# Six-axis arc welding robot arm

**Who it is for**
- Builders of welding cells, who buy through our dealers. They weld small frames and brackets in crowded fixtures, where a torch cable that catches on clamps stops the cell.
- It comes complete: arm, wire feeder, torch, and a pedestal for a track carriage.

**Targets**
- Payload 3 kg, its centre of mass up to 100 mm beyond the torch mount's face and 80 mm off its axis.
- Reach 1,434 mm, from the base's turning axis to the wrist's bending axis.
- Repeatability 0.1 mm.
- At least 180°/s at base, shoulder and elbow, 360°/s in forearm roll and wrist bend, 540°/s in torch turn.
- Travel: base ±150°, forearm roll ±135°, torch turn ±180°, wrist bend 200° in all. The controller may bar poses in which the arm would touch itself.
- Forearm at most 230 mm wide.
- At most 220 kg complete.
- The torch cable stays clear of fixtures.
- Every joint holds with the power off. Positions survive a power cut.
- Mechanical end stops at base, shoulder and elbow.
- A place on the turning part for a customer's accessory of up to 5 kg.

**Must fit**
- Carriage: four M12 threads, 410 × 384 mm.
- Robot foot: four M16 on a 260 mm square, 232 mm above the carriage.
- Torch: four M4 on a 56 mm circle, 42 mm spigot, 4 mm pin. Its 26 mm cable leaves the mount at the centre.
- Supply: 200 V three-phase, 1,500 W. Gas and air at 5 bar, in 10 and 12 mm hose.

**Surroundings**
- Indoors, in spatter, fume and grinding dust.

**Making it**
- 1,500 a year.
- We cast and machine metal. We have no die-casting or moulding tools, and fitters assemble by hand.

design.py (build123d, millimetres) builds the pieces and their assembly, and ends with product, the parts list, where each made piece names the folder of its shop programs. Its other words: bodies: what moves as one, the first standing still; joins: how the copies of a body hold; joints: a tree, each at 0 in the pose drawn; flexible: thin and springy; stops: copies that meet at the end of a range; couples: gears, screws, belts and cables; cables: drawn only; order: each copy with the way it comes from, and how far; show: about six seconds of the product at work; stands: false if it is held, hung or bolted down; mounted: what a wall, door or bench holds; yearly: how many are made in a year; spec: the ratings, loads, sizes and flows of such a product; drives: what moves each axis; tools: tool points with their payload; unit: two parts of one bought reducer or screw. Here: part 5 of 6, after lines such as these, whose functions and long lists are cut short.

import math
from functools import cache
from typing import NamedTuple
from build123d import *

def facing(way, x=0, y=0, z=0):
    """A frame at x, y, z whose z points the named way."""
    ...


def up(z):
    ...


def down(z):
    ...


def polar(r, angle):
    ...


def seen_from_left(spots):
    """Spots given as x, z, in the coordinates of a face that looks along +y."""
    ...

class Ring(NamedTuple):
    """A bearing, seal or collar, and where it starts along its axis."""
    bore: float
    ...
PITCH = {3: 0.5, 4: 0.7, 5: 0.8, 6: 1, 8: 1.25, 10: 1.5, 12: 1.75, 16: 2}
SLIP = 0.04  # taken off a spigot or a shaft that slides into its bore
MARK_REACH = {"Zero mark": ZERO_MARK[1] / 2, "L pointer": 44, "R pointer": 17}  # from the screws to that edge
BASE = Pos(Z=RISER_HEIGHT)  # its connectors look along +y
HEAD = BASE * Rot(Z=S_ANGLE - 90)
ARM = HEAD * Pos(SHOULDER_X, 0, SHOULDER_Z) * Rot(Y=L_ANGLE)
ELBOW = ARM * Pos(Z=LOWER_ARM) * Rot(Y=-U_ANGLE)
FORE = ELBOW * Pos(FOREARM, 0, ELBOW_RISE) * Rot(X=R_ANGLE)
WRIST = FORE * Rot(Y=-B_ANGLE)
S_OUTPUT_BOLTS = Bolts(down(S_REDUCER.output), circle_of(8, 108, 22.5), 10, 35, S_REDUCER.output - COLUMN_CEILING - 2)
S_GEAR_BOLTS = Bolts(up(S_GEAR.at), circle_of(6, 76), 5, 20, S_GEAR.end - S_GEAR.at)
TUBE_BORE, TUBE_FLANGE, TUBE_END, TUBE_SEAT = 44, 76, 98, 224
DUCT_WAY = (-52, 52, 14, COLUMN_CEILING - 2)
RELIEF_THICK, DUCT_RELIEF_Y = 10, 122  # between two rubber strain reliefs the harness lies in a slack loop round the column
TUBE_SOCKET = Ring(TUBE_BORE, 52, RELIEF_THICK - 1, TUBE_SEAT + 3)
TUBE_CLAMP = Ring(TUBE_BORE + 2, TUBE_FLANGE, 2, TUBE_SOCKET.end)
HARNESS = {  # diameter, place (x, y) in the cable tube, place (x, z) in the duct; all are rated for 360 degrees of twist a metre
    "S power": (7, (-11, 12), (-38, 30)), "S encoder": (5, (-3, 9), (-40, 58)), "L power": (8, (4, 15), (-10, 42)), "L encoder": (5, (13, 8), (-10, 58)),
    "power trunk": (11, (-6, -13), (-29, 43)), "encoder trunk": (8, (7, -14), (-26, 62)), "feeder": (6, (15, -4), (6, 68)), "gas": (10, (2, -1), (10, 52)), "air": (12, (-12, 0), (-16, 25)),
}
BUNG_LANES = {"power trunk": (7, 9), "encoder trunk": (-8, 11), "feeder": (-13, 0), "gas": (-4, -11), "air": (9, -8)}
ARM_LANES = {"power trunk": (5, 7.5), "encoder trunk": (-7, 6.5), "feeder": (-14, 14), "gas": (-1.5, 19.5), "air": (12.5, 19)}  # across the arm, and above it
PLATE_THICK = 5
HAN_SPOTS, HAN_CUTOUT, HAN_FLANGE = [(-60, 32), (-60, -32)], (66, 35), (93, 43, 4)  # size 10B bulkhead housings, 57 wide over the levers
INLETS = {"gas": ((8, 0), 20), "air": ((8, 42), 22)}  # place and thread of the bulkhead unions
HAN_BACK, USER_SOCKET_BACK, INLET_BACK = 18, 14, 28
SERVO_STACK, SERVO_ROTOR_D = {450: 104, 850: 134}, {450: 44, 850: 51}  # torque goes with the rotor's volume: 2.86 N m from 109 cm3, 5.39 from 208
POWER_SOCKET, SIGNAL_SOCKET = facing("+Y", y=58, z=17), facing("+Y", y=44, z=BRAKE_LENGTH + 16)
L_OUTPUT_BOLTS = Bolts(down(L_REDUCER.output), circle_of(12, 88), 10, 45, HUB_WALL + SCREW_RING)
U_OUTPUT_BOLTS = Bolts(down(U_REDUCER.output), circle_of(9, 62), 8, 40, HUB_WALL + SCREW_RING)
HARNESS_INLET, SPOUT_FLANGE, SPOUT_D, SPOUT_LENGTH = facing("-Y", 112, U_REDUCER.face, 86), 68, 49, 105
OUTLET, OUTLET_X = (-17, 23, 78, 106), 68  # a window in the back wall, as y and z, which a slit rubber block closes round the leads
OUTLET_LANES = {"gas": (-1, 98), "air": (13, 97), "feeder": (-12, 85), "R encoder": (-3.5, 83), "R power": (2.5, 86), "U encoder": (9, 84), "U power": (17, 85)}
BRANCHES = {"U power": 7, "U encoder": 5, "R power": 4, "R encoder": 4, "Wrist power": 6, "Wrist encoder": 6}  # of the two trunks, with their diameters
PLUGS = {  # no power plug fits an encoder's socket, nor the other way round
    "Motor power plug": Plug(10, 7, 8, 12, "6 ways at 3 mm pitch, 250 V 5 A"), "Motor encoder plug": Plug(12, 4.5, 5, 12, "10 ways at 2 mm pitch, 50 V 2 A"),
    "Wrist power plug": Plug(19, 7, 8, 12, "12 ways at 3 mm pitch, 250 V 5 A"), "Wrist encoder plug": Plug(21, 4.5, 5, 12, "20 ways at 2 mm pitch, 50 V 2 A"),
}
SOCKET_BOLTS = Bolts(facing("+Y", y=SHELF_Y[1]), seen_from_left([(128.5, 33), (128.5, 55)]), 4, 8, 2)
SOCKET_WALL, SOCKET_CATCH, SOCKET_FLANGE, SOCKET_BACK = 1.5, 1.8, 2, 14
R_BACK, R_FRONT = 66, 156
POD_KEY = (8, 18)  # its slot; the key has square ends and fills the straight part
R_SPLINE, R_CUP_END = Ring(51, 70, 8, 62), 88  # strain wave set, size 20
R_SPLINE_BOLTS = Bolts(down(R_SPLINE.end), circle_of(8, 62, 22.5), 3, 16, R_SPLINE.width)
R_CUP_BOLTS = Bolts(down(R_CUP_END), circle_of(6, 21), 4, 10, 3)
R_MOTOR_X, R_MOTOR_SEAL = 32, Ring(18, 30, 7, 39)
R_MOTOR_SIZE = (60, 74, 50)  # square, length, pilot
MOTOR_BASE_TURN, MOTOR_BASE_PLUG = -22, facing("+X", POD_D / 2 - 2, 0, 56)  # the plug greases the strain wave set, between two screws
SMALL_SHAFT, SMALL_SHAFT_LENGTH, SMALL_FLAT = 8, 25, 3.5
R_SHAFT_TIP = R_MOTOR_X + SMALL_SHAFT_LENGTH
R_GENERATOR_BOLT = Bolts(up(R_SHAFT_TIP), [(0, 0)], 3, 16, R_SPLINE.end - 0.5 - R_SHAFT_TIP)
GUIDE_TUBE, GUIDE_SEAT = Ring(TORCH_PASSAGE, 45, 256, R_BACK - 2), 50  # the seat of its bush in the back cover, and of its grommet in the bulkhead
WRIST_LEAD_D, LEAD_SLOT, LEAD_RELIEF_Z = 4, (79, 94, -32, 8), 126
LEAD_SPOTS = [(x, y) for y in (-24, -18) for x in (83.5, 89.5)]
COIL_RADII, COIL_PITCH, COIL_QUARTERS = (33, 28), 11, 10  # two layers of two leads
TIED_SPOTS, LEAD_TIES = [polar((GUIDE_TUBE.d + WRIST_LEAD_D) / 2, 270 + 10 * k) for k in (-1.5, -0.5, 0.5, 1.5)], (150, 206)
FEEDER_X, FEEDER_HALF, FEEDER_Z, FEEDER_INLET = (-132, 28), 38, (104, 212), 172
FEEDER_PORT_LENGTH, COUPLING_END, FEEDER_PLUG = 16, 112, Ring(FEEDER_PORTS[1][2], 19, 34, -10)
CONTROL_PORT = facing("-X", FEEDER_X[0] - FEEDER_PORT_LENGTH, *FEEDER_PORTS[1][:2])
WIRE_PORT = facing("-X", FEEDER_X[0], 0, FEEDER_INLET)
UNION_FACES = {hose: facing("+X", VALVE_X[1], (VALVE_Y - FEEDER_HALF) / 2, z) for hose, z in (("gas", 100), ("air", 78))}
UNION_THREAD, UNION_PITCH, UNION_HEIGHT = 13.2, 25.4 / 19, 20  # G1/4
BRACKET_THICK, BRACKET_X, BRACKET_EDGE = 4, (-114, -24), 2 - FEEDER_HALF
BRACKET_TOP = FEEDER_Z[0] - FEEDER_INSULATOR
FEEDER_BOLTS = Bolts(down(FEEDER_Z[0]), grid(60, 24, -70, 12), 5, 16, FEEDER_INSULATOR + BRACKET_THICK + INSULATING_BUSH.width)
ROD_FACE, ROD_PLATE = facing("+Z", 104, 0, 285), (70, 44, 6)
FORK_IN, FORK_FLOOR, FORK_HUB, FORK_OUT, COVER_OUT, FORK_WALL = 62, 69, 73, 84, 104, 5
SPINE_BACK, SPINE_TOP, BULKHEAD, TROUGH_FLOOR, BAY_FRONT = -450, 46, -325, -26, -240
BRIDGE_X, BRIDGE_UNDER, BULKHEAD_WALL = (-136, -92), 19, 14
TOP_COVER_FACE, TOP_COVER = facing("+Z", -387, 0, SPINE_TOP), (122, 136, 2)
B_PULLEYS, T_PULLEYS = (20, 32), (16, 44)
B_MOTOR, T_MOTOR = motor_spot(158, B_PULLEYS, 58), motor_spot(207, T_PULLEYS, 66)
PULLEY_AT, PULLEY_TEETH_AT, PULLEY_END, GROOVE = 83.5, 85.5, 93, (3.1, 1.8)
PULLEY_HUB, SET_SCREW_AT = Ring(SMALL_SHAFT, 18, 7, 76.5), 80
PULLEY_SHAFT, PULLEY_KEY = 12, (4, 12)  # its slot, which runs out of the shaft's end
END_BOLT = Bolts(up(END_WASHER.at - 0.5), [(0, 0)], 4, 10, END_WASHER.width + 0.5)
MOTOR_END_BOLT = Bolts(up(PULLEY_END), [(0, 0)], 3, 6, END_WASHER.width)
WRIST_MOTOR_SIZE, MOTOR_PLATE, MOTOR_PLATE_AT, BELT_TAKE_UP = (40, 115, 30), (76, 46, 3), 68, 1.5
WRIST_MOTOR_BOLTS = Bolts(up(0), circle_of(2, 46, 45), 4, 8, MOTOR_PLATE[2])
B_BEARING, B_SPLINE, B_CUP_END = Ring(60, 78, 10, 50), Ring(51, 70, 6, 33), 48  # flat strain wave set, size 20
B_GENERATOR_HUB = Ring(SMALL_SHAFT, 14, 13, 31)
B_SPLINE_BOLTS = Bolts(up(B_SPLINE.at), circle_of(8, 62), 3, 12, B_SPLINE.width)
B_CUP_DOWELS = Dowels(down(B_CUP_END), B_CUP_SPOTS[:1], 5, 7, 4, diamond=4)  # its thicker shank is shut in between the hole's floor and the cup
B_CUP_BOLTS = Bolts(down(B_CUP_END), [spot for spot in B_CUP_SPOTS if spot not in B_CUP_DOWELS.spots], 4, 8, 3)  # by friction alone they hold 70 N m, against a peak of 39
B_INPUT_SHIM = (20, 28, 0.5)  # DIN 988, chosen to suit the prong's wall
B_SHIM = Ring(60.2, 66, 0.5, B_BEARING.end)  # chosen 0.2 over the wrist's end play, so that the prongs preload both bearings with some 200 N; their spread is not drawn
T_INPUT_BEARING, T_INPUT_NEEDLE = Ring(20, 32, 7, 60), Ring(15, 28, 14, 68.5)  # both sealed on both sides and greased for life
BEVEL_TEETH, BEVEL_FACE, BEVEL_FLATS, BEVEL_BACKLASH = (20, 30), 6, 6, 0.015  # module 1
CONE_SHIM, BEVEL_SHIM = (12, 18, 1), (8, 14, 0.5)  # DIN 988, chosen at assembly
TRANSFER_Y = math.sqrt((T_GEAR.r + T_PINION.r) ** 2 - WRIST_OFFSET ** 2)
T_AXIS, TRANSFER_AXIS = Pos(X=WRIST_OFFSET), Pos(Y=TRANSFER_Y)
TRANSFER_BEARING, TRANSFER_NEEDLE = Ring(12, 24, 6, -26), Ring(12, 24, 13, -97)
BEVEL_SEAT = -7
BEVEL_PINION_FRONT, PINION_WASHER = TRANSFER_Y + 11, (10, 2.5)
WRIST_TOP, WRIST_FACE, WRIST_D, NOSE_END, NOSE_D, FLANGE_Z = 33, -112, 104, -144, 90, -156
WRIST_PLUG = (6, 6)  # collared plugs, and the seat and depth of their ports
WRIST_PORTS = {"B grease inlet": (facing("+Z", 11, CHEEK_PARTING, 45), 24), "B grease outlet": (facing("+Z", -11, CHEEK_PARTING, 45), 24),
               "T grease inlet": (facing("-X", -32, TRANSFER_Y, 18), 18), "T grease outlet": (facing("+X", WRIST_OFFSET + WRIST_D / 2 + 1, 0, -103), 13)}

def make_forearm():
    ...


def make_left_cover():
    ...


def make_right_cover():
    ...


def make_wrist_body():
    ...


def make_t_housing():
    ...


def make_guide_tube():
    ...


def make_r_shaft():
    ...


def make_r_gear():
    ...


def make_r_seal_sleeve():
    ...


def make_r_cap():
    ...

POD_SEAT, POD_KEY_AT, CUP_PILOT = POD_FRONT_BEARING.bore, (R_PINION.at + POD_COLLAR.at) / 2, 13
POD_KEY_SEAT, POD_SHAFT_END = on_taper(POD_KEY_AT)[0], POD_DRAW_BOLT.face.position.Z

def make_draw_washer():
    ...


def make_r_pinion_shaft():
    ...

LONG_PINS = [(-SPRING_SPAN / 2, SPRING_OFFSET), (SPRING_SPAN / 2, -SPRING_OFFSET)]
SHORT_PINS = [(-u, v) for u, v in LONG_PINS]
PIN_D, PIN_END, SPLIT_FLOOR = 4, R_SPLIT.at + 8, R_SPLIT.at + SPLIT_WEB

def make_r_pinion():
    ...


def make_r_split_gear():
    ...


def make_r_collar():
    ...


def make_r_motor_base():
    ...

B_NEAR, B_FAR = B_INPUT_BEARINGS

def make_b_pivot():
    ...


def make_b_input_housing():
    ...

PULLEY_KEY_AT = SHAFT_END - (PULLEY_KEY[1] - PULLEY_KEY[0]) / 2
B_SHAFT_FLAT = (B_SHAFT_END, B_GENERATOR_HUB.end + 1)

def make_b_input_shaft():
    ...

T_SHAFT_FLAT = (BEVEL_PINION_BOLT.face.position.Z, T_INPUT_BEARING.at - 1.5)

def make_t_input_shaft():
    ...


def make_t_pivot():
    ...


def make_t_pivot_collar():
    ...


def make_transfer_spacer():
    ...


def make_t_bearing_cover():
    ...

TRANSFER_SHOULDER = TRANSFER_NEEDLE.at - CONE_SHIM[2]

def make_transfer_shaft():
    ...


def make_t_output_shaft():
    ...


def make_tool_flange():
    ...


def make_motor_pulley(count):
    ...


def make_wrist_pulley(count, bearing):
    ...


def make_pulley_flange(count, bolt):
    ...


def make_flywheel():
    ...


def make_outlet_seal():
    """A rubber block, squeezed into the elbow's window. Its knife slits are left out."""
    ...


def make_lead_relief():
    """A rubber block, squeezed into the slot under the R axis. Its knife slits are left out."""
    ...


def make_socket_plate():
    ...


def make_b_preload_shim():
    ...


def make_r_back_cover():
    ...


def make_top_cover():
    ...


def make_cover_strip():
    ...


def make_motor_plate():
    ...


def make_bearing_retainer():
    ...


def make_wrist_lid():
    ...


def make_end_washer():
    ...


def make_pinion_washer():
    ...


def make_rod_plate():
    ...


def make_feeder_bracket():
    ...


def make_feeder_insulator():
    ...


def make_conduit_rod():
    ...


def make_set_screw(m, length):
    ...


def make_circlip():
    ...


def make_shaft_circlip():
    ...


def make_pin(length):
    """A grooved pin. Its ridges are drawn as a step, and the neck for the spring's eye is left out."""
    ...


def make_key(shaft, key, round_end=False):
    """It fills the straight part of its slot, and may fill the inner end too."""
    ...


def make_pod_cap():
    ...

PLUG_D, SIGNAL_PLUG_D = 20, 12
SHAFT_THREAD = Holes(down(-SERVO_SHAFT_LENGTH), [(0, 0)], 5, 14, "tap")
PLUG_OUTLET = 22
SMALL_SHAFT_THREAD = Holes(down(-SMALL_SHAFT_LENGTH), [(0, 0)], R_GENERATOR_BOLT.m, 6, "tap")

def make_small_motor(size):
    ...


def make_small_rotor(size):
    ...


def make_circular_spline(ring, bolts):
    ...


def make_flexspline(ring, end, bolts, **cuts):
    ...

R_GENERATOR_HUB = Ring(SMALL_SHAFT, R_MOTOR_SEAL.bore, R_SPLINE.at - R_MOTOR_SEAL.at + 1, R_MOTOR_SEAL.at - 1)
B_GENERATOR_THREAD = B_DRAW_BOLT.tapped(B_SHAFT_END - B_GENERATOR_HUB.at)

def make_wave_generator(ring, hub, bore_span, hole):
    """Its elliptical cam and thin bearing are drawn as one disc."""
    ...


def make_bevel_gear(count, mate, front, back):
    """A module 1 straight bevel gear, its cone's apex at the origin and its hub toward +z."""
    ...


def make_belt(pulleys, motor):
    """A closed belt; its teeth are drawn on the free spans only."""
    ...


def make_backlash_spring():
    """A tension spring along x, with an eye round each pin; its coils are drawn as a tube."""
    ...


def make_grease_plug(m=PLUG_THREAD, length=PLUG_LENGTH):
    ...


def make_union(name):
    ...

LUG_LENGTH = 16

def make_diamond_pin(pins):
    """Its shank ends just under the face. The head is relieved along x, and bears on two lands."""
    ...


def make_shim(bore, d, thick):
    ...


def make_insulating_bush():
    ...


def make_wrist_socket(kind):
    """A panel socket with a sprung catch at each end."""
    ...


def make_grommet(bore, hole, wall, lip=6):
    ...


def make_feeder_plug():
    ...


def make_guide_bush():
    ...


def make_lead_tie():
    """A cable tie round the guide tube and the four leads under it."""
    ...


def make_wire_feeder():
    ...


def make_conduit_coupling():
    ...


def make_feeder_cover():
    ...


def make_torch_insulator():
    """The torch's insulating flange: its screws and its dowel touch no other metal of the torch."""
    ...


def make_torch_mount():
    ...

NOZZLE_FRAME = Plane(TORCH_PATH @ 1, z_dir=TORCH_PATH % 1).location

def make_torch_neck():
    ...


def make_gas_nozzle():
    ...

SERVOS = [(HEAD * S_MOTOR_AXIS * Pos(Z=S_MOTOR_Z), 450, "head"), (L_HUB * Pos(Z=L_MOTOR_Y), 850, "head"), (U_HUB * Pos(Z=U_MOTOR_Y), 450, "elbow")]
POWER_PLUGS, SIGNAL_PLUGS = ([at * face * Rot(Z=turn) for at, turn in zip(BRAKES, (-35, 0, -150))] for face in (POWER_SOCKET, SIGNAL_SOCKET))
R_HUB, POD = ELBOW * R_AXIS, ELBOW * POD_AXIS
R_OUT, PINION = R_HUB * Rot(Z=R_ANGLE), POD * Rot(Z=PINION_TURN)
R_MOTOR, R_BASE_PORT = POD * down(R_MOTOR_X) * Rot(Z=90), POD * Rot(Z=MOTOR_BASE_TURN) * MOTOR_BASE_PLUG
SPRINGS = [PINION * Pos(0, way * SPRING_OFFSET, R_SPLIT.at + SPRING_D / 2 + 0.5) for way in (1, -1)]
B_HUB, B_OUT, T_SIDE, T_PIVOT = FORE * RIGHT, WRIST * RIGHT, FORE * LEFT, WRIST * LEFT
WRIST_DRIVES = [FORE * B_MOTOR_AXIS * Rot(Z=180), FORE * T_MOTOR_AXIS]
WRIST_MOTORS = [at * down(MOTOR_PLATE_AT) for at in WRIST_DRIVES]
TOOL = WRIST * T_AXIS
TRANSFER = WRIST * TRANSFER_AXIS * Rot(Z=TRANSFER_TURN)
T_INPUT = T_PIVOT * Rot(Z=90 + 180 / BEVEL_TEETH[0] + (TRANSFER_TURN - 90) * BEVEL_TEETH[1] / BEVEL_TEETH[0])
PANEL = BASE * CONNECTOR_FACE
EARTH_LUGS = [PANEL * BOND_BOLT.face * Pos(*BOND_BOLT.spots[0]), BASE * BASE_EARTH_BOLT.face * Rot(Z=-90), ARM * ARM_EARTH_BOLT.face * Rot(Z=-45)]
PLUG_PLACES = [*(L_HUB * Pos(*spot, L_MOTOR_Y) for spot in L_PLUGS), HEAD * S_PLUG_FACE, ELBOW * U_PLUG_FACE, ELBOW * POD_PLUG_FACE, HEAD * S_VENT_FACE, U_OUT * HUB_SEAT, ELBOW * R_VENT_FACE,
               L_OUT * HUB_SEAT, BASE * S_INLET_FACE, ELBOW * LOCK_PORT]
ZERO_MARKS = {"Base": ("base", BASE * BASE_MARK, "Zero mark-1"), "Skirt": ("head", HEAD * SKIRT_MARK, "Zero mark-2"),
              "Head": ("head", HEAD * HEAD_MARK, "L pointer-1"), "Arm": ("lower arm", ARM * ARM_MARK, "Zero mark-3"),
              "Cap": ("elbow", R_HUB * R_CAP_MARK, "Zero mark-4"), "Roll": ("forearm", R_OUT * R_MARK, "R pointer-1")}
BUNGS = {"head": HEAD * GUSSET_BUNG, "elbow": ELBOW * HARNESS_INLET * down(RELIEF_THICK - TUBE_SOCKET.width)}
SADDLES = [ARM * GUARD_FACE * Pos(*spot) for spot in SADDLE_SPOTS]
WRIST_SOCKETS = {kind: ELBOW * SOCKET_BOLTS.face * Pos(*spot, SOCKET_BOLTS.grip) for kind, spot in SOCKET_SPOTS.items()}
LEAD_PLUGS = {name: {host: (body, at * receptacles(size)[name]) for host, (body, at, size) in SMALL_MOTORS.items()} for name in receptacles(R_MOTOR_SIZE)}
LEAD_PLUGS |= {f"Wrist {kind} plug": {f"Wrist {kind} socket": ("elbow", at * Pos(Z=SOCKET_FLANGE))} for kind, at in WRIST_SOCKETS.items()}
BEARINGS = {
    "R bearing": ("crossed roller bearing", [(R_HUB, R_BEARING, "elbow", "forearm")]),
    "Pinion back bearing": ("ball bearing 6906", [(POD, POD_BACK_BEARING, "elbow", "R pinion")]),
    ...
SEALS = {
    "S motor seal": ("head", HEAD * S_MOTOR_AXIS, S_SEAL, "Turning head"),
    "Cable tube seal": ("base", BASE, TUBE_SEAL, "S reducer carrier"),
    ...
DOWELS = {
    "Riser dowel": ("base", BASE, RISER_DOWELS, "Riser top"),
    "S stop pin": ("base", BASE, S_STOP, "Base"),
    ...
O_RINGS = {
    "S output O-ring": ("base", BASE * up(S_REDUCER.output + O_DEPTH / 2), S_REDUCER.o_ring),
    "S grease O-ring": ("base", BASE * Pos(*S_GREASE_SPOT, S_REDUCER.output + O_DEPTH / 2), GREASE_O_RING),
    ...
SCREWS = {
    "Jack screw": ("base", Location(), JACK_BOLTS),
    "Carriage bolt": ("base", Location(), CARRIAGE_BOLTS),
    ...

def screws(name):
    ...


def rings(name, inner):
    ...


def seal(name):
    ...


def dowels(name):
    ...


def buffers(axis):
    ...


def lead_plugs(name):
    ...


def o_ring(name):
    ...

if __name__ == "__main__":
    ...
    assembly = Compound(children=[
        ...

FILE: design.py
        ELBOW * facing("+X", OUTLET_X) * make_outlet_seal(),  # Outlet seal-1
        *buffers("U"),  # U stop buffer
        ELBOW * SOCKET_BOLTS.face * make_socket_plate(),  # Socket plate-1
        WRIST_SOCKETS["power"] * make_wrist_socket("power"),  # Wrist power socket-1
        WRIST_SOCKETS["encoder"] * make_wrist_socket("encoder"),  # Wrist encoder socket-1
        *lead_plugs("Wrist power plug"),  # Wrist power plug
        *lead_plugs("Wrist encoder plug"),  # Wrist encoder plug
        *lead_plugs("Motor power plug"),  # Motor power plug
        *lead_plugs("Motor encoder plug"),  # Motor encoder plug
        ELBOW * up(LEAD_RELIEF_Z) * make_lead_relief(),  # Lead strain relief-1
        R_HUB * make_guide_bush(),  # Guide bush-1
        R_OUT * make_guide_tube(),  # Guide tube-1
        *[R_OUT * up(x) * make_lead_tie() for x in LEAD_TIES],  # Lead tie
        FORE * facing("+X", BULKHEAD + 1) * make_grommet(GUIDE_TUBE.d - 0.5, GUIDE_SEAT, BULKHEAD_WALL, lip=2),  # Guide grommet-1
        ELBOW * UNION_FACES["gas"] * make_union("gas"),  # Gas union-1
        ELBOW * UNION_FACES["air"] * make_union("air"),  # Air union-1
        R_HUB * down(R_BACK) * make_r_back_cover(),  # R back cover-1
        R_HUB * make_r_cap(),  # R cap-1
        R_OUT * make_r_shaft(),  # R shaft-1
        R_OUT * make_r_gear(),  # R gear-1
        R_OUT * make_r_seal_sleeve(),  # R seal sleeve-1
        PINION * make_r_pinion_shaft(),  # R pinion shaft-1
        PINION * Pos(Z=POD_KEY_AT) * make_key(POD_KEY_SEAT, POD_KEY),  # Pinion key-1
        POD * make_circlip(),  # Circlip-1
        PINION * make_shaft_circlip(),  # Shaft circlip-1
        PINION * make_r_pinion(),  # R pinion-1
        PINION * make_r_split_gear(),  # R split gear-1
        PINION * make_r_collar(),  # R collar-1
        PINION * make_draw_washer(),  # Draw washer-1
        POD * make_pod_cap(),  # Pod cap-1
        *[PINION * Pos(*spot, PIN_END - 16) * make_pin(16) for spot in LONG_PINS],  # Long pin
        *[PINION * Pos(*spot, PIN_END - 8) * make_pin(8) for spot in SHORT_PINS],  # Short pin
        *[at * make_backlash_spring() for at in SPRINGS],  # Backlash spring
        POD * make_circular_spline(R_SPLINE, R_SPLINE_BOLTS),  # R circular spline-1
        PINION * make_flexspline(R_SPLINE, R_CUP_END, R_CUP_BOLTS),  # R flexspline-1
        POD * make_wave_generator(R_SPLINE, R_GENERATOR_HUB, (R_GENERATOR_HUB.at, R_SHAFT_TIP), R_GENERATOR_BOLT.clear()),  # R wave generator-1
        POD * Rot(Z=MOTOR_BASE_TURN) * make_r_motor_base(),  # R motor base-1
        R_BASE_PORT * make_grease_plug(*WRIST_PLUG),  # R base plug-1
        R_MOTOR * make_small_motor(R_MOTOR_SIZE),  # R motor-1
        POD * down(R_MOTOR_X) * make_small_rotor(R_MOTOR_SIZE),  # R rotor-1
        ELBOW * make_feeder_bracket(),  # Feeder bracket-1
        ELBOW * up(BRACKET_TOP) * make_feeder_insulator(),  # Feeder insulator-1
        *[ELBOW * down(BRACKET_TOP - BRACKET_THICK) * Pos(*spot) * make_insulating_bush() for spot in FEEDER_BOLTS.spots],  # Insulating bush
        ELBOW * make_wire_feeder(),  # Wire feeder-1
        ELBOW * make_feeder_cover(),  # Feeder cover-1

        ELBOW * WIRE_PORT * make_conduit_coupling(),  # Conduit coupling-1
        ELBOW * CONTROL_PORT * make_feeder_plug(),  # Feeder plug-1
        ELBOW * ROD_FACE * make_rod_plate(),  # Rod plate-1
        ELBOW * make_conduit_rod(),  # Conduit rod-1

        FORE * make_forearm(),  # Forearm-1
        T_SIDE * make_left_cover(),  # Left cover-1
        B_HUB * make_right_cover(),  # Right cover-1
        FORE * TOP_COVER_FACE * make_top_cover(),  # Top cover-1
        FORE * TOP_COVER_FACE * up(TOP_COVER[2]) * make_cover_strip(),  # Cover strip-1
        *[at * up(MOTOR_PLATE_AT) * make_motor_plate() for at in WRIST_DRIVES],  # Motor plate
        WRIST_MOTORS[0] * make_small_motor(WRIST_MOTOR_SIZE),  # B motor-1
        WRIST_MOTORS[1] * make_small_motor(WRIST_MOTOR_SIZE),  # T motor-1
        WRIST_MOTORS[0] * make_small_rotor(WRIST_MOTOR_SIZE),  # B rotor-1
        WRIST_MOTORS[1] * make_small_rotor(WRIST_MOTOR_SIZE),  # T rotor-1
        WRIST_DRIVES[0] * make_motor_pulley(B_PULLEYS[0]),  # B motor pulley-1
        WRIST_DRIVES[1] * make_motor_pulley(T_PULLEYS[0]),  # T motor pulley-1
        *[at * facing("+X", SMALL_FLAT + 5, 0, SET_SCREW_AT) * make_set_screw(3, 5) for at in WRIST_DRIVES],  # Set screw
        WRIST_DRIVES[1] * make_flywheel(),  # Flywheel-1
        WRIST_DRIVES[1] * facing("-X", (SLIP - PULLEY_HUB.d) / 2 - 10, 0, SET_SCREW_AT) * make_set_screw(3, 10),  # Flywheel screw-1
        B_HUB * make_belt(B_PULLEYS, B_MOTOR),  # B belt-1
        T_SIDE * make_belt(T_PULLEYS, seen_from_left([T_MOTOR])[0]),  # T belt-1
        B_HUB * make_wrist_pulley(B_PULLEYS[1], B_FAR),  # B pulley-1
        T_INPUT * make_wrist_pulley(T_PULLEYS[1], T_INPUT_NEEDLE),  # T pulley-1
        *[at * Pos(Z=PULLEY_KEY_AT) * make_key(PULLEY_SHAFT, PULLEY_KEY, round_end=True) for at in (B_HUB, T_INPUT)],  # Pulley key
        B_HUB * up(PULLEY_END) * make_pulley_flange(B_PULLEYS[1], END_BOLT),  # B pulley flange-1
        T_INPUT * up(PULLEY_END) * make_pulley_flange(T_PULLEYS[1], END_BOLT),  # T pulley flange-1
        WRIST_DRIVES[0] * up(PULLEY_END) * make_pulley_flange(B_PULLEYS[0], MOTOR_END_BOLT),  # B motor flange-1
        WRIST_DRIVES[1] * up(PULLEY_END) * make_pulley_flange(T_PULLEYS[0], MOTOR_END_BOLT),  # T motor flange-1
        TRANSFER * up(BEVEL_SEAT) * make_end_washer(),  # End washer-1
        B_HUB * make_b_input_shaft(),  # B input shaft-1
        B_HUB * make_b_input_housing(),  # B input housing-1
        B_HUB * make_b_pivot(),  # B pivot-1
        B_HUB * up(B_SHIM.at) * make_b_preload_shim(),  # B preload shim-1
        B_HUB * up(B_FAR.end) * make_shim(*B_INPUT_SHIM),  # B input shim-1
        B_OUT * make_circular_spline(B_SPLINE, B_SPLINE_BOLTS),  # B circular spline-1
        B_HUB * make_flexspline(B_SPLINE, B_CUP_END, B_CUP_BOLTS, dowels=B_CUP_DOWELS.mate()),  # B flexspline-1
        B_HUB * make_wave_generator(B_SPLINE, B_GENERATOR_HUB, B_SHAFT_FLAT, B_GENERATOR_THREAD),  # B wave generator-1

        WRIST * make_wrist_body(),  # Wrist body-1
        WRIST * TRANSFER_AXIS * up(WRIST_TOP) * make_wrist_lid(),  # Wrist lid-1
        *[WRIST * face * make_grease_plug(*WRIST_PLUG) for face, _ in WRIST_PORTS.values()],  # Wrist plug
        T_PIVOT * make_t_pivot(),  # T pivot-1
        T_PIVOT * make_t_pivot_collar(),  # T pivot collar-1
        T_SIDE * up(FORK_HUB) * make_bearing_retainer(),  # Bearing retainer-1
        T_INPUT * make_t_input_shaft(),  # T input shaft-1
        T_INPUT * up(TRANSFER_Y) * make_bevel_gear(*BEVEL_TEETH, BEVEL_PINION_FRONT - TRANSFER_Y, T_SHAFT_FLAT[1] - BEVEL_SHIM[2] - TRANSFER_Y),  # Bevel pinion-1
        T_INPUT * down(BEVEL_PINION_FRONT) * make_pinion_washer(),  # Pinion washer-1
        TRANSFER * down(0) * make_bevel_gear(*BEVEL_TEETH[::-1], -BEVEL_SEAT, -TRANSFER_BEARING.end - BEVEL_SHIM[2]),  # Bevel wheel-1
        *[at * make_shim(*BEVEL_SHIM) for at in (T_INPUT * down(T_SHAFT_FLAT[1]), TRANSFER * up(TRANSFER_BEARING.end))],  # Bevel shim
        TRANSFER * up(TRANSFER_SHOULDER) * make_shim(*CONE_SHIM),  # Cone shim-1
        TRANSFER * make_transfer_shaft(),  # Transfer shaft-1
        TRANSFER * make_transfer_spacer(),  # Transfer spacer-1
        TOOL * make_t_output_shaft(),  # T output shaft-1
        TOOL * make_t_bearing_cover(),  # T bearing cover-1
        TOOL * make_t_housing(),  # T housing-1
        TOOL * make_tool_flange(),  # Tool flange-1
        TOOL * make_torch_insulator(),  # Torch insulator-1
        TOOL * make_torch_mount(),  # Torch mount-1
        TOOL * make_torch_neck(),  # Torch neck-1
        TOOL * NOZZLE_FRAME * make_gas_nozzle(),  # Gas nozzle-1

        *rings("R bearing", inner=False),  # R bearing outer ring
        *rings("R bearing", inner=True),  # R bearing inner ring
        *rings("Pinion back bearing", inner=False),  # Pinion back bearing outer ring
        *rings("Pinion back bearing", inner=True),  # Pinion back bearing inner ring
        *rings("Pinion front bearing", inner=False),  # Pinion front bearing outer ring
        *rings("Pinion front bearing", inner=True),  # Pinion front bearing inner ring
        *rings("Wrist bearing", inner=False),  # Wrist bearing outer ring
        *rings("Wrist bearing", inner=True),  # Wrist bearing inner ring
        *rings("T bearing", inner=False),  # T bearing outer ring
        *rings("T bearing", inner=True),  # T bearing inner ring
        *rings("B input bearing", inner=False),  # B input bearing outer ring
        *rings("B input bearing", inner=True),  # B input bearing inner ring
        *rings("T pivot bearing", inner=False),  # T pivot bearing outer ring
        *rings("T pivot bearing", inner=True),  # T pivot bearing inner ring
        *rings("T input bearing", inner=False),  # T input bearing outer ring
        *rings("T input bearing", inner=True),  # T input bearing inner ring
        *rings("T input needle bearing", inner=False),  # T input needle bearing outer ring
        *rings("T input needle bearing", inner=True),  # T input needle bearing inner ring
        *rings("Transfer bearing", inner=False),  # Transfer bearing outer ring
        *rings("Transfer bearing", inner=True),  # Transfer bearing inner ring
        *rings("Transfer needle bearing", inner=False),  # Transfer needle bearing outer ring
        *rings("Transfer needle bearing", inner=True),  # Transfer needle bearing inner ring

        seal("S motor seal"),  # S motor seal-1
        seal("Cable tube seal"),  # Cable tube seal-1
        seal("L motor seal"),  # L motor seal-1
        seal("U motor seal"),  # U motor seal-1
        seal("R front seal"),  # R front seal-1
        seal("R back seal"),  # R back seal-1
        seal("R motor seal"),  # R motor seal-1
        seal("T upper seal"),  # T upper seal-1
        seal("T lower seal"),  # T lower seal-1
        o_ring("S output O-ring"),  # S output O-ring-1
        o_ring("S grease O-ring"),  # S grease O-ring-1
        o_ring("L output O-ring"),  # L output O-ring-1
        o_ring("U output O-ring"),  # U output O-ring-1
        o_ring("S case O-ring"),  # S case O-ring-1
        o_ring("L case O-ring"),  # L case O-ring-1
        o_ring("U case O-ring"),  # U case O-ring-1
        o_ring("R base O-ring"),  # R base O-ring-1

        *dowels("Riser dowel"),  # Riser dowel
        *dowels("S stop pin"),  # S stop pin
        *dowels("L stop pin"),  # L stop pin
        *dowels("U stop pin"),  # U stop pin
        *dowels("L dowel"),  # L dowel
        *dowels("U dowel"),  # U dowel
        *dowels("Forearm dowel"),  # Forearm dowel
        *dowels("B cup dowel"),  # B cup dowel
        *dowels("B pivot dowel"),  # B pivot dowel
        *dowels("Flange dowel"),  # Flange dowel
        *dowels("Tool dowel"),  # Tool dowel

        *screws("Jack screw"),  # Jack screw
        *screws("Carriage bolt"),  # Carriage bolt
        *screws("Tie mount screw"),  # Tie mount screw
        *screws("Hatch screw"),  # Hatch screw
        *screws("Lubricator screw"),  # Lubricator screw
        *screws("Anchor bolt"),  # Anchor bolt
        *screws("Base cover screw"),  # Base cover screw
        *screws("Connector plate screw"),  # Connector plate screw
        *screws("Connector screw"),  # Connector screw
        *screws("Earth screw"),  # Earth screw
        *screws("Earth lug screw"),  # Earth lug screw
        *screws("Base earth screw"),  # Base earth screw
        *screws("Battery plate screw"),  # Battery plate screw
        *screws("Board screw"),  # Board screw
        *screws("Holder screw"),  # Holder screw
        *screws("S output screw"),  # S output screw
        *screws("S case screw"),  # S case screw
        *screws("S gear screw"),  # S gear screw
        *screws("S input screw"),  # S input screw
        *screws("S motor screw"),  # S motor screw
        *screws("Tube screw"),  # Tube screw
        *screws("Gusset screw"),  # Gusset screw
        *screws("Pad screw"),  # Pad screw
        *screws("Pad spare screw"),  # Pad spare screw
        *screws("L case screw"),  # L case screw
        *screws("L motor screw"),  # L motor screw
        *screws("L input screw"),  # L input screw
        *screws("L output screw"),  # L output screw
        *screws("U output screw"),  # U output screw
        *screws("L cap screw"),  # L cap screw
        *screws("U cap screw"),  # U cap screw
        *screws("Guard screw"),  # Guard screw
        *screws("Saddle screw"),  # Saddle screw
        *screws("Arm earth screw"),  # Arm earth screw
        *screws("U case screw"),  # U case screw
        *screws("U motor screw"),  # U motor screw
        *screws("U input screw"),  # U input screw
        *screws("Junction cover screw"),  # Junction cover screw
        *screws("Socket plate screw"),  # Socket plate screw
        *screws("Spout screw"),  # Spout screw
        *screws("Back cover screw"),  # Back cover screw
        *screws("R cap screw"),  # R cap screw
        *screws("R spline screw"),  # R spline screw
        *screws("R base screw"),  # R base screw
        *screws("R motor screw"),  # R motor screw
        *screws("R generator screw"),  # R generator screw
        *screws("R cup screw"),  # R cup screw
        *screws("R draw screw"),  # R draw screw
        *screws("Bracket screw"),  # Bracket screw
        *screws("Feeder screw"),  # Feeder screw
        *screws("Feeder cover screw"),  # Feeder cover screw
        *screws("Rod screw"),  # Rod screw
        *screws("R gear screw"),  # R gear screw
        *screws("Forearm screw"),  # Forearm screw
        *screws("Top cover screw"),  # Top cover screw
        *screws("Strip screw"),  # Strip screw
        *screws("Left cover screw"),  # Left cover screw
        *screws("Right cover screw"),  # Right cover screw
        *screws("B plate screw"),  # B plate screw
        *screws("T plate screw"),  # T plate screw
        *screws("B motor screw"),  # B motor screw
        *screws("T motor screw"),  # T motor screw
        *screws("B housing screw"),  # B housing screw
        *screws("B cup screw"),  # B cup screw
        *screws("Retainer screw"),  # Retainer screw
        *screws("B pulley screw"),  # B pulley screw
        *screws("T pulley screw"),  # T pulley screw
        *screws("B motor flange screw"),  # B motor flange screw
        *screws("T motor flange screw"),  # T motor flange screw
        *screws("Bevel pinion screw"),  # Bevel pinion screw
        *screws("Bevel screw"),  # Bevel screw
        *screws("B spline screw"),  # B spline screw
        *screws("T pivot screw"),  # T pivot screw
        *screws("Wrist lid screw"),  # Wrist lid screw
        *screws("T housing screw"),  # T housing screw
        *screws("Flange screw"),  # Flange screw
        *screws("Torch screw"),  # Torch screw
        *screws("Blanking screw"),  # Blanking screw
        *screws("Base mark screw"),  # Base mark screw
        *screws("Skirt mark screw"),  # Skirt mark screw
        *screws("Head mark screw"),  # Head mark screw
        *screws("Arm mark screw"),  # Arm mark screw
        *screws("Cap mark screw"),  # Cap mark screw
        *screws("Roll mark screw"),  # Roll mark screw
    ])


# ---- The product
COUNTS = {"Riser side": 2, "Lubricator": 2, "Anchor washer": 4, "Carriage washer": 4, "Panel nut": 2, "Standoff": 4, "Harness saddle": 2, "Saddle liner": 2, "Lifting eye": 2, "Long pin": 2, "Short pin": 2, "Backlash spring": 2, "Motor plate": 2, "Wrist plug": 4,
          "U stop buffer": 2, "Lead tie": 2, "Insulating bush": 4, **{name: len(pins.spots) for name, (_, _, pins, _) in DOWELS.items()},
          **{name: len(joint.spots) for name, (_, _, joint) in SCREWS.items()}}


def copies(*names):
    """Every copy of these pieces; a name with a number stands for itself."""
    return [copy for name in names for copy in ([name] if name[-1].isdigit() else [f"{name}-{k + 1}" for k in range(COUNTS.get(name, 1))])]


def point(frame, *at):
    return list((frame * Pos(*at)).position)


def way(frame, *along):
    return list((frame * Pos(*along)).position - frame.position)


def put(frame, travel, *names):
    """An assembly step along the frame's z; a negative travel comes from below."""
    return {"put": [copy for name in names for copy in ([name] if name[0] == "@" else copies(name))], "from": way(frame, 0, 0, math.copysign(1, travel)), "travel": abs(travel)}


def fasten(name):
    _, frame, joint = SCREWS[name]
    return put(frame * joint.face, joint.length + 5, name)


def press_in(name):
    _, frame, pins, _ = DOWELS[name]
    return put(frame * pins.face, pins.depth + 5, name)


def plugged():
    """Copy, host, body and place of every lead's plug."""
    return [(f"{name}-{k + 1}", host, *place) for name, hosts in LEAD_PLUGS.items() for k, (host, place) in enumerate(hosts.items())]


def plug_in(host, out=9, *onward):
    return [{"put": [copy], "path": [way(at, 0, 0, out), *onward]} for copy, name, _, at in plugged() if name == host]


def fit_mark(name):
    _, at, copy = ZERO_MARKS[name]
    return put(at, 5, copy), fasten(f"{name} mark screw")


def plug(k, travel=20):
    return put(PLUG_PLACES[k - 1], travel, f"Grease plug-{k}")


def group(name, first, *steps):
    return {"group": name, "steps": [{"put": copies(*first)}, *steps]}


def bearing(name, k=1):
    return f"{name} outer ring-{k}", f"{name} inner ring-{k}"


def servo(axis):
    return [f"{axis} {part}" for part in ("motor", "rotor", "brake", "encoder")]


def made(material, finish, *names):
    return {name: {"folder": name.lower().replace(" ", "_"), "material": material, "finish": finish} for name in names}


def bought(what, finish, grams, *threads, material="steel"):
    return {"bought": what, "finish": finish, "material": material, "grams": grams, "threads": [t for some in threads for t in some]}


def female(holes):
    return [{"male": False, "d": holes.d, "pitch": PITCH[holes.d], "from": point(holes.face, u, v, 0), "to": point(holes.face, u, v, -holes.depth)} for u, v in holes.spots]


def thread(male, d, length, face=Location(), pitch=None):
    return [{"male": male, "d": d, "pitch": pitch or PITCH[d], "from": point(face, 0, 0, 0), "to": point(face, 0, 0, length)}]


def ring_grams(ring, density):
    return max(1, round(math.pi / 4 * (ring.d ** 2 - ring.bore ** 2) * ring.width * density / 1000))


def bought_pin(pins):
    if pins.diamond:
        return bought(f"hardened diamond locating pin {pins.d} m6 x {pins.length}, head {pins.diamond} f6", "steel", round(make_diamond_pin(pins).volume * 7.85 / 1000, 1))
    return bought(f"dowel pin ISO 8734 {pins.d} m6 x {pins.length}", "steel", ring_grams(Ring(0, pins.d, pins.length, 0), 7.85))


def servo_pieces(axis, watts):
    what = f"AC servo motor 200 V {watts} W, rated 1500 rpm, top 5000 rpm, with 24 V brake and absolute encoder, {axis} axis"
    return {f"{axis} motor": bought(what, "black paint", 24 * SERVO_STACK[watts]), f"{axis} rotor": bought(what, "steel", SERVO_STACK[watts] * SERVO_ROTOR_D[watts] // 4, female(SHAFT_THREAD)),
            f"{axis} brake": bought(what, "black paint", 800, thread(True, PLUG_D, 6, POWER_SOCKET, 1)), f"{axis} encoder": bought(what, "#2a2e2e plastic", 150, thread(True, SIGNAL_PLUG_D, 6, SIGNAL_SOCKET, 1))}


def small_servo_pieces(axis, kind, finish, grams):
    what = f"{kind} 200 V 100 W, rated 3000 rpm, top 5600 rpm, with 24 V brake and absolute encoder, {axis} axis"
    return {f"{axis} motor": bought(what, finish, grams, [] if axis == "R" else female(WRIST_MOTOR_BOLTS.tapped().on(down(0)))), f"{axis} rotor": bought(what, "steel", 150, female(SMALL_SHAFT_THREAD))}


def hinge(name, on, moves, frame, z, limits=None, pose=0):
    return {"name": name, "type": "hinge", "on": on, "moves": moves, "at": point(frame, 0, 0, z), "axis": way(frame, 0, 0, 1), **({"range": [a - pose for a in limits]} if limits else {})}


FRAMES = {"base": BASE, "head": HEAD, "lower arm": ARM, "elbow": ELBOW, "forearm": FORE, "wrist": WRIST, "flange": WRIST}
POLES = [(0, "red plastic"), (2.5, "black plastic")]
WRIST_LEADS = [("T motor", "encoder", -5), ("T motor", "power", 5), ("B motor", "power", -5), ("B motor", "encoder", 5)]  # and where each leaves its socket
BOOT, BOOT_LANES = Ring(0, 14, 12, 12), {"U": (3, -2), "R": (-3, -2.5), "Wrist": (0, 4)}  # each trunk branches in a shrunk boot behind the elbow's bung
# Where the cables lie between their guides, each in the frame of its link
BOX_WAYS = {"feeder": [(11, 162, 74)], "L encoder": [(-24, 172, 80)], "S encoder": [(-57, 176, 74)]}
S_LOOPS = {
    "S power": [(-41, 35, 15), (-18, -2, 16), (68, -21, 36), (29, 55, 14), (-21, 5, 30)], "S encoder": [(-53, 22, 62), (-50, -51, 37), (65, -26, 44), (20, 48, 32), (-12, 13, 62)],
    "L power": [(-35, 28, 32), (-34, -17, 27), (40, -68, 30), (73, 19, 15), (-3, 24, 27)], "L encoder": [(-53, -26, 43), (-47, -39, 41), (60, -55, 76), (42, 63, 16), (1, 55, 15)],
    "power trunk": [(-53, 45, 52), (-64, -25, 55), (-25, -76, 32), (28, -60, 16), (40, -7, 34), (34, 4, 46)],
    "encoder trunk": [(-40, 54, 46), (-53, 31, 42), (36, -73, 41), (65, 40, 26), (37, 50, 34)], "feeder": [(-65, -4, 71), (-57, -48, 73), (19, -74, 54), (60, -1, 14), (37, 22, 20)],
    "gas": [(-45, 14, 66), (-44, -50, 58), (28, -74, 22), (53, -36, 16), (39, 3, 27), (28, 11, 38)],
    "air": [(-60, 40, 37), (-72, -34, 24), (-41, -66, 17), (7, -60, 20), (26, -33, 37), (27, -20, 49)],
}
HEAD_WAYS = {
    "S power": [(-30, 24, 284), (-164, 83, 298), (-184, 91, 331)], "S encoder": [(-37, 42, 296), (-134, 75, 321), (-170, 75, 385)],
    "L power": [(27, 54, 315), (55, 105, 346), (81, 146, 362)], "L encoder": [(37, 61, 303), (63, 127, 334), (87, 180, 366)], "power trunk": [(-3, -15, 279), (-2, -21, 291)],
    "encoder trunk": [(9, -16, 278)], "feeder": [(15, -6, 274)], "gas": [(1, -5, 285)], "air": [(-12, -13, 299)],
}
# The bundle of five in its loops over the L and U axes: body, place and attitude
L_LOOP = [("head", (4, -143, 313), (100, 5, -143)), ("head", (77, -268, 374), (-2, 40, -63)), ("lower arm", (-1, -201, 39), (-73, 3, 17))]
U_LOOP = [("lower arm", (-5, -211, 617), (80, 0, 41)), ("elbow", (72, -293, 34), (-3, 63, -154)), ("elbow", (120, -202, 83), (-87, -5, -54))]
JUNCTION_WAYS = {
    "gas": [(98, -12, 97)], "air": [(106, -1, 96)], "feeder": [(94, -23, 86)], "R encoder": [(93, -7, 80)], "R power": [(93, 1, 86)], "U encoder": [(104, -7, 78)], "U power": [(87, 16, 85)],
    "Wrist power": [(94, 25, 35), (83, 44, 30), (85, 69, 24)], "Wrist encoder": [(85, 38, 51), (82, 53, 47), (85, 68, 45)],
}
OUTER_WAYS = {
    "gas": [(-1, -33, 97), (-14, -39, 97)], "air": [(49, 11, 97), (-53, -50, 79)], "feeder": [(48, -12, 85), (-92, 5, 61), (-238, 24, 31)], "R encoder": [(-5, 25, 85), (-18, 43, 86)],
    "R power": [(50, 4, 86)], "U encoder": [(8, 59, 86), (38, 121, 50), (62, 140, -15)], "U power": [(23, 44, 89), (52, 144, 43), (75, 137, -8)],
}
LEAD_WAYS = [[(102, 36, 45), (87, -24, 70)], [(113, 34, 23), (92, -25, 68)], [(98, 11, 30), (85, -15, 57)], [(96, 1, 57), (88, -19, 72)]]
COIL_ENDS = [(32, -50), (27, -20)]  # radius and angle at which each layer turns along the tube
BAY_WAYS = [[(-385, -50, -14), (-335, -45, -49)], [(-372, -54, -40), (-315, -50, -41)], [(-392, 5, -30), (-341, 19, -57)], [(-392, 14, -29), (-353, 32, -53)]]


def via(body, at, along=None, frame=None):
    frame = FRAMES[body] if frame is None else frame
    return [body, point(frame, *at), along and way(frame, *Vector(along).normalized())]


def past(body, spots):
    return [via(body, at) for at in spots]


def cable(d, *through, finish="black rubber"):
    """Where nothing guides it, a cable follows the arc through the points on either side."""
    spots, ways = [Vector(t[1]) for t in through], [t[2] for t in through]
    for k in range(1, len(spots) - 1):
        before, after = spots[k] - spots[k - 1], spots[k + 1] - spots[k]
        ways[k] = ways[k] or list((before / before.length ** 2 + after / after.length ** 2).normalized())
    return {"d": d, "finish": finish, "through": [[*t[:2], along] for t, along in zip(through, ways)]}


CONDUIT_GUIDES = [(Vector(FEEDER_X[0] - COUPLING_END, 0, FEEDER_INLET), Vector(-1, 0, 0)), (Vector(-364, 0, 128), Vector(-1, 0, -0.7).normalized())]
CONDUIT_D, GUARD_WIRE, GUARD_TURNS = 17, 2.5, 18


def spring_guard():
    """The wire that is coiled round the conduit's first length."""
    (start, out), (end, on) = CONDUIT_GUIDES
    reach = (end - start).length / 3
    path, coil = Edge.make_bezier(start, start + out * reach, end - on * reach, end), []
    for n in range(6 * GUARD_TURNS + 1):
        t = n / (6 * GUARD_TURNS)
        coil.append(via("elbow", polar((CONDUIT_D + GUARD_WIRE) / 2, 60 * n), (*polar(1, 60 * n + 90), 0.1), ELBOW * Plane(path @ t, x_dir=(0, 1, 0), z_dir=path % t).location))
    return cable(GUARD_WIRE, *coil, finish="stainless steel")


def earth_lead(k, body, *onward):
    return cable(3, via(body, (-LUG_LENGTH, 0, 2.5), (-1, 0, 0.2), EARTH_LUGS[k]), *onward, finish="#8cb41e plastic")


def to_plug(name):
    axis, kind = name.split()
    k, (places, d) = "SLU".index(axis), (POWER_PLUGS, PLUG_D) if kind == "power" else (SIGNAL_PLUGS, SIGNAL_PLUG_D)
    return via(SERVOS[k][2], (-d - 2, 0, PLUG_OUTLET), (1, 0, 0), places[k])


def from_base(name, spot, back, *onward, finish="black rubber"):
    """From the back of a connector through the duct's strain relief, in a slack loop round the column, up the cable tube, and onward."""
    d, (u, v), (x, z) = HARNESS[name]
    return cable(d, via("base", (*spot, PLATE_THICK - back), (0.4 * (spot[0] < DUCT_WAY[0]), 0, -1), PANEL), *past("base", BOX_WAYS.get(name, [])),
                 *[via("base", (x, DUCT_RELIEF_Y + y, z), (0, -1, 0)) for y in (RELIEF_THICK, 0)], *past("base", S_LOOPS[name]), via("base", (-u, -v, TUBE_END + 6), (0, 0, 1)),
                 *[via("head", (u, v, z), (0, 0, 1)) for z in (TUBE_SOCKET.at - 5, TUBE_CLAMP.end)], *past("head", HEAD_WAYS[name]), *onward, finish=finish)


def contacts(connector, row):
    return (HAN_SPOTS[connector][0] + row, HAN_SPOTS[connector][1]), HAN_BACK


def in_bundle(name, body, frame, *stations):
    return [via(body, (*BUNG_LANES[name], z), (0, 0, 1), frame) for z in stations]


def up_the_arm(name):
    """Through the head's gusset, in a loop to the lower arm, under its saddles and guard, in a second loop to the spout, and into the elbow."""
    aside, above = ARM_LANES[name]
    l_loop, u_loop = ([in_bundle(name, body, FRAMES[body] * Location(at, attitude), 0)[0] for body, at, attitude in loop] for loop in (L_LOOP, U_LOOP))
    saddles = [via("lower arm", (aside, side * RELIEF_THICK, above), (0, 1, 0), at) for at, side in zip(SADDLES, (-1, 1))]
    return [*in_bundle(name, "head", BUNGS["head"], RELIEF_THICK / 2, RELIEF_THICK), *l_loop, *saddles, *u_loop, *in_bundle(name, "elbow", BUNGS["elbow"], 8 - SPOUT_LENGTH, RELIEF_THICK / 2)]


def trunk(k, name):
    """From its base connector to its boot in the elbow, and that boot."""
    boot = in_bundle(name, "elbow", BUNGS["elbow"], BOOT.at, BOOT.end)
    return from_base(name, *contacts(k, 0), *up_the_arm(name), boot[1]), cable(BOOT.d, *boot)


def out_of_elbow(name):
    return [*past("elbow", JUNCTION_WAYS[name]), *[via("elbow", (OUTLET_X + x, *OUTLET_LANES[name]), (-1, 0, 0)) for x in (RELIEF_THICK / 2, 0)], *past("elbow", OUTER_WAYS[name])]


def hose(name):
    """From its inlet in the base to its valve on the feeder."""
    return from_base(name, INLETS[name][0], INLET_BACK, *up_the_arm(name), *out_of_elbow(name), via("elbow", (0, 0, UNION_HEIGHT), (0, 0, -1), ELBOW * UNION_FACES[name]), finish="black plastic")

def into_side(name, host, side, rise=0):
    (body, at), plug = LEAD_PLUGS[name][host], PLUGS[name]
    return via(body, (side * (plug.width / 2 + 1), 0, plug.height - 4), (-side, 0, rise), at)


def branch(name):
    """From its trunk's boot to its own plug."""
    axis, kind = name.split()
    start = via("elbow", (*BOOT_LANES[axis], BOOT.end), (0, 0, 1), BUNGS["elbow"] * Pos(*BUNG_LANES[f"{kind} trunk"]))
    if axis == "Wrist":
        return cable(BRANCHES[name], start, *past("elbow", JUNCTION_WAYS[name]), into_side(f"{name} plug", f"{name} socket", -1, 0.4))
    return cable(BRANCHES[name], start, *out_of_elbow(name), to_plug(name) if axis == "U" else into_side(f"Motor {kind} plug", "R motor", -1 if kind == "power" else 1))


def to_wrist_motor(k):
    """From its socket through its strain relief, nearly three times round the guide tube, along it under two ties, and down to a wrist motor."""
    (x, y), (u, v), (motor, kind, aside) = LEAD_SPOTS[k], TIED_SPOTS[k], WRIST_LEADS[k]
    name = f"Motor {kind} plug"
    coil = [via("elbow" if n <= COIL_QUARTERS / 2 else "forearm", (*polar(COIL_RADII[k // 2], 180 - 90 * n), x + COIL_PITCH * n / 4), (*polar(1, 90 - 90 * n), 0.06), R_HUB) for n in range(COIL_QUARTERS + 1)]
    r, angle = COIL_ENDS[k // 2]
    coil_end = via("forearm", (*polar(r, angle), x + COIL_PITCH * (COIL_QUARTERS + 1) / 4), (*polar(1, angle - 90), 0.45), R_OUT)
    return cable(WRIST_LEAD_D, via("elbow", (aside, 0, -SOCKET_BACK), (0, 0, -1), WRIST_SOCKETS[kind]), *past("elbow", LEAD_WAYS[k]),
                 *[via("elbow", (x, y, LEAD_RELIEF_Z + z), (0, 0, 1)) for z in (-2, RELIEF_THICK + 2)], *coil, coil_end,
                 *[via("forearm", (u, v, z), (0, 0, 1), R_OUT) for z in (LEAD_TIES[0] - 3, LEAD_TIES[1] + 3)], *past("forearm", BAY_WAYS[k]),
                 via("forearm", (0, 0, PLUGS[name].height), (0, 0, -1), LEAD_PLUGS[name][motor][1]))


BLUE, RISER_BLUE, WRIST_GREY = "#1472c8 paint", "#14468c paint", "#36454a paint"
S_UNIT = "hollow cycloidal reducer 35:1, 350 N m"
L_UNIT, U_UNIT = "cycloidal reducer 121:1, 600 N m, with input gear", "cycloidal reducer 108:1, 245 N m, with input gear"
R_UNIT, B_UNIT = "strain wave reducer set size 20, 50:1", "flat strain wave reducer set size 20, 50:1"
PLATED = ["Anchor bolt"] + [f"{name} screw" for name in ("Jack", "Hatch", "Lubricator", "Connector plate", "Connector", "Earth", "Earth lug", "Base earth", "Arm earth", "Battery plate", "Pad", "Pad spare", "Bracket", "Rod", "Top cover", "Strip",
                                       "Tie mount", *(f"{name} mark" for name in ZERO_MARKS))]
TORCH, FEEDER = "air-cooled MIG torch 350 A with collision sensor mount", "four-roll wire feeder 24 V with gas and air valves"

BODIES = {
    "base": [],
    "head": ["Turning head", "S reducer case", "L reducer case", "Cable tube", "Tube strain relief", "Tube clamp ring-1", "Tube clamp ring-2", "Harness bung-1", "S input bearing", "L stop buffer", "Side pad", "Lifting eye", "S motor", "S brake", "S encoder", "L motor", "L brake", "L encoder",
             "Power plug-1", "Power plug-2", "Encoder plug-1", "Encoder plug-2", "Grease plug-1", "Grease plug-2", "Grease plug-3", "Grease plug-6"],
    "lower arm": ["Lower arm", "L reducer carrier", "U reducer carrier", "L hub cap", "U hub cap", "Harness guard", "Harness saddle", "Saddle liner", "L screw ring", "U screw ring", "Grease plug-7", "Grease plug-9", "Earth lug-3"],
    "elbow": ["Elbow casing", "U reducer case", "U motor", "U brake", "U encoder", "Power plug-3", "Encoder plug-3", "Grease plug-4", "Grease plug-5", "Grease plug-8", "Grease plug-11", "Junction cover", "Junction gasket",
              "Harness bung-2", "Harness spout", "Outlet seal", "Socket plate", "Wrist power socket", "Wrist encoder socket", "Pod cap", "Feeder plug", "Conduit coupling",
              "U stop buffer", "Lead strain relief", "Guide bush", "Feeder insulator", "Insulating bush",
              "Gas union", "Air union", "R back cover", "R cap", "Circlip", "R circular spline", "R motor base", "R base plug", "R motor", "Feeder bracket", "Wire feeder", "Feeder cover", "Rod plate", "Conduit rod"],
    "forearm": ["Forearm", "R shaft", "R gear", "R seal sleeve", "Left cover", "Right cover", "Top cover", "Cover strip", "Motor plate", "B motor", "T motor", "B belt", "T belt", "B input housing", "B pivot", "B flexspline", "Bearing retainer",
                "B preload shim", "B input shim", "Guide tube", "Guide grommet", "Lead tie"],
    "wrist": ["Wrist body", "Wrist lid", "Wrist plug", "B circular spline", "T pivot", "T pivot collar", "T bearing cover", "T housing"],
    "flange": ["T output shaft", "Tool flange", "Torch insulator", "Torch mount", "Torch neck", "Gas nozzle"],
    "S centre gear": ["S centre gear", "S reducer hub"],
    "S rotor": ["S rotor", "S input gear"],
    "L rotor": ["L rotor", "L input gear"],
    "U rotor": ["U rotor", "U input gear"],
    "R pinion": ["R pinion shaft", "Pinion key", "Shaft circlip", "R pinion", "R split gear", "R collar", "Draw washer", "Long pin", "Short pin", "Backlash spring", "R flexspline"],  # the split gear turns on its collar by the backlash
    "R rotor": ["R rotor", "R wave generator"],
    "B input": ["B input shaft", "B wave generator", "B pulley", "Pulley key-1", "B pulley flange"],
    "B rotor": ["B rotor", "B motor pulley", "B motor flange", "Set screw-1"],
    "T transfer": ["Transfer shaft", "Transfer spacer", "Bevel wheel", "End washer", "Bevel shim-2", "Cone shim"],
    "T input": ["T input shaft", "Bevel pinion", "Pinion washer", "T pulley", "Pulley key-2", "T pulley flange", "Bevel shim-1"],
    "T rotor": ["T rotor", "T motor pulley", "T motor flange", "Flywheel", "Flywheel screw", "Set screw-2"],
}


def members(body):
    fittings = [name for table in (SEALS, O_RINGS, DOWELS, SCREWS) for name, row in table.items() if row[0] == body]
    fittings += [copy for copy, _, on, _ in plugged() if on == body] + [copy for on, _, copy in ZERO_MARKS.values() if on == body]
    races = [ring for name, (_, places) in BEARINGS.items() for k, place in enumerate(places) for ring, on in zip(bearing(name, k + 1), place[2:]) if on == body]
    return copies(*BODIES[body], *fittings, *races)


product = {
    "name": "Six-axis hollow-arm arc welding robot",
    "yearly": 1500,
    "pieces": {
        **made("cast iron", BLUE, "Base", "Turning head"),
        **made("aluminium A356", BLUE, "Lower arm", "Elbow casing", "Forearm", "Left cover", "Right cover"),
        **made("aluminium A356", WRIST_GREY, "Wrist body", "T housing"),
        **made("mild steel S235", RISER_BLUE, "Riser foot", "Riser front", "Riser back", "Riser side", "Riser top"),
        **made("mild steel S235", "blackened steel", "Side pad"),
        **made("mild steel S235", "zinc steel", "Rod plate", "Feeder bracket", "Pinion washer"),
        **made("mild steel S235", BLUE, "Connector plate"),
        **made("alloy steel 42CrMo4", "zinc steel", "Conduit rod"),
        **made("steel DC01", BLUE, "Battery plate", "L hub cap", "U hub cap", "Harness guard", "Junction cover", "R back cover"),
        **made("steel DC01", WRIST_GREY, "Wrist lid"),
        **made("steel DC01", "zinc steel", "Riser hatch", "Battery holder", "Motor plate", "Bearing retainer", "End washer",
               "Tube clamp ring", "Base cover", "Socket plate", "B pulley flange", "T pulley flange", "B motor flange", "T motor flange"),
        **made("aluminium 5052-H32", BLUE, "Top cover", "Cover strip"),
        **made("stainless steel 304", "stainless steel", *MARK_REACH, "B preload shim"),
        **made("aluminium 6061-T6", BLUE, "R cap", "R motor base"),
        **made("aluminium 6061-T6", "aluminium", "B motor pulley", "T motor pulley", "B pulley", "T pulley"),
        **made("alloy steel 42CrMo4", "steel", "S centre gear", "R gear", "R pinion", "R split gear", "Draw washer", "Transfer shaft", "T output shaft"),
        **made("case-hardening steel 16MnCr5", "steel", "S input gear"),
        **made("steel C45", "steel", "R seal sleeve", "R pinion shaft", "R collar", "B input shaft", "B input housing", "B pivot", "T pivot", "T pivot collar", "T input shaft", "Transfer spacer", "T bearing cover", "Flywheel"),
        **made("steel C45", "blackened steel", "R shaft", "Tool flange", "Cable tube", "L screw ring", "U screw ring"),
        **made("acetal (POM)", "black plastic", "Guide tube", "Feeder insulator"),
        **made("acetal (POM)", "white plastic", "Harness spout"),
        **made("rubber NBR", "black rubber", "Duct strain relief", "Tube strain relief", "Lead strain relief", "Harness bung", "Saddle liner", "Outlet seal"),
        **made("foam", "black rubber", "Junction gasket"),
        **made("FR4", "green", "Battery board"),
        **servo_pieces("S", 450), **servo_pieces("L", 850), **servo_pieces("U", 450),
        **small_servo_pieces("R", "flat AC servo motor", "#62625c paint", 650),
        **small_servo_pieces("B", "AC servo motor", "black paint", 550),
        **small_servo_pieces("T", "AC servo motor", "black paint", 550),
        "S reducer case": bought(S_UNIT, RISER_BLUE, 3400),
        "S reducer carrier": bought(S_UNIT, "steel", 5600, female(S_OUTPUT_BOLTS.tapped())),
        "S reducer hub": bought(S_UNIT, "steel", 800, female(S_GEAR_BOLTS.tapped())),
        "L reducer case": bought(L_UNIT, BLUE, 3200),
        "L reducer carrier": bought(L_UNIT, "steel", 5200, female(L_OUTPUT_BOLTS.tapped())),
        "L input gear": bought(L_UNIT, "steel", 160),
        "U reducer case": bought(U_UNIT, BLUE, 1400),
        "U reducer carrier": bought(U_UNIT, "steel", 2400, female(U_OUTPUT_BOLTS.tapped())),
        "U input gear": bought(U_UNIT, "steel", 160),
        "R circular spline": bought(R_UNIT, "steel", 110), "R flexspline": bought(R_UNIT, "steel", 40), "R wave generator": bought(R_UNIT, "steel", 130),
        "B circular spline": bought(B_UNIT, "steel", 70), "B flexspline": bought(B_UNIT, "steel", 25), "B wave generator": bought(B_UNIT, "steel", 55, female(B_GENERATOR_THREAD)),
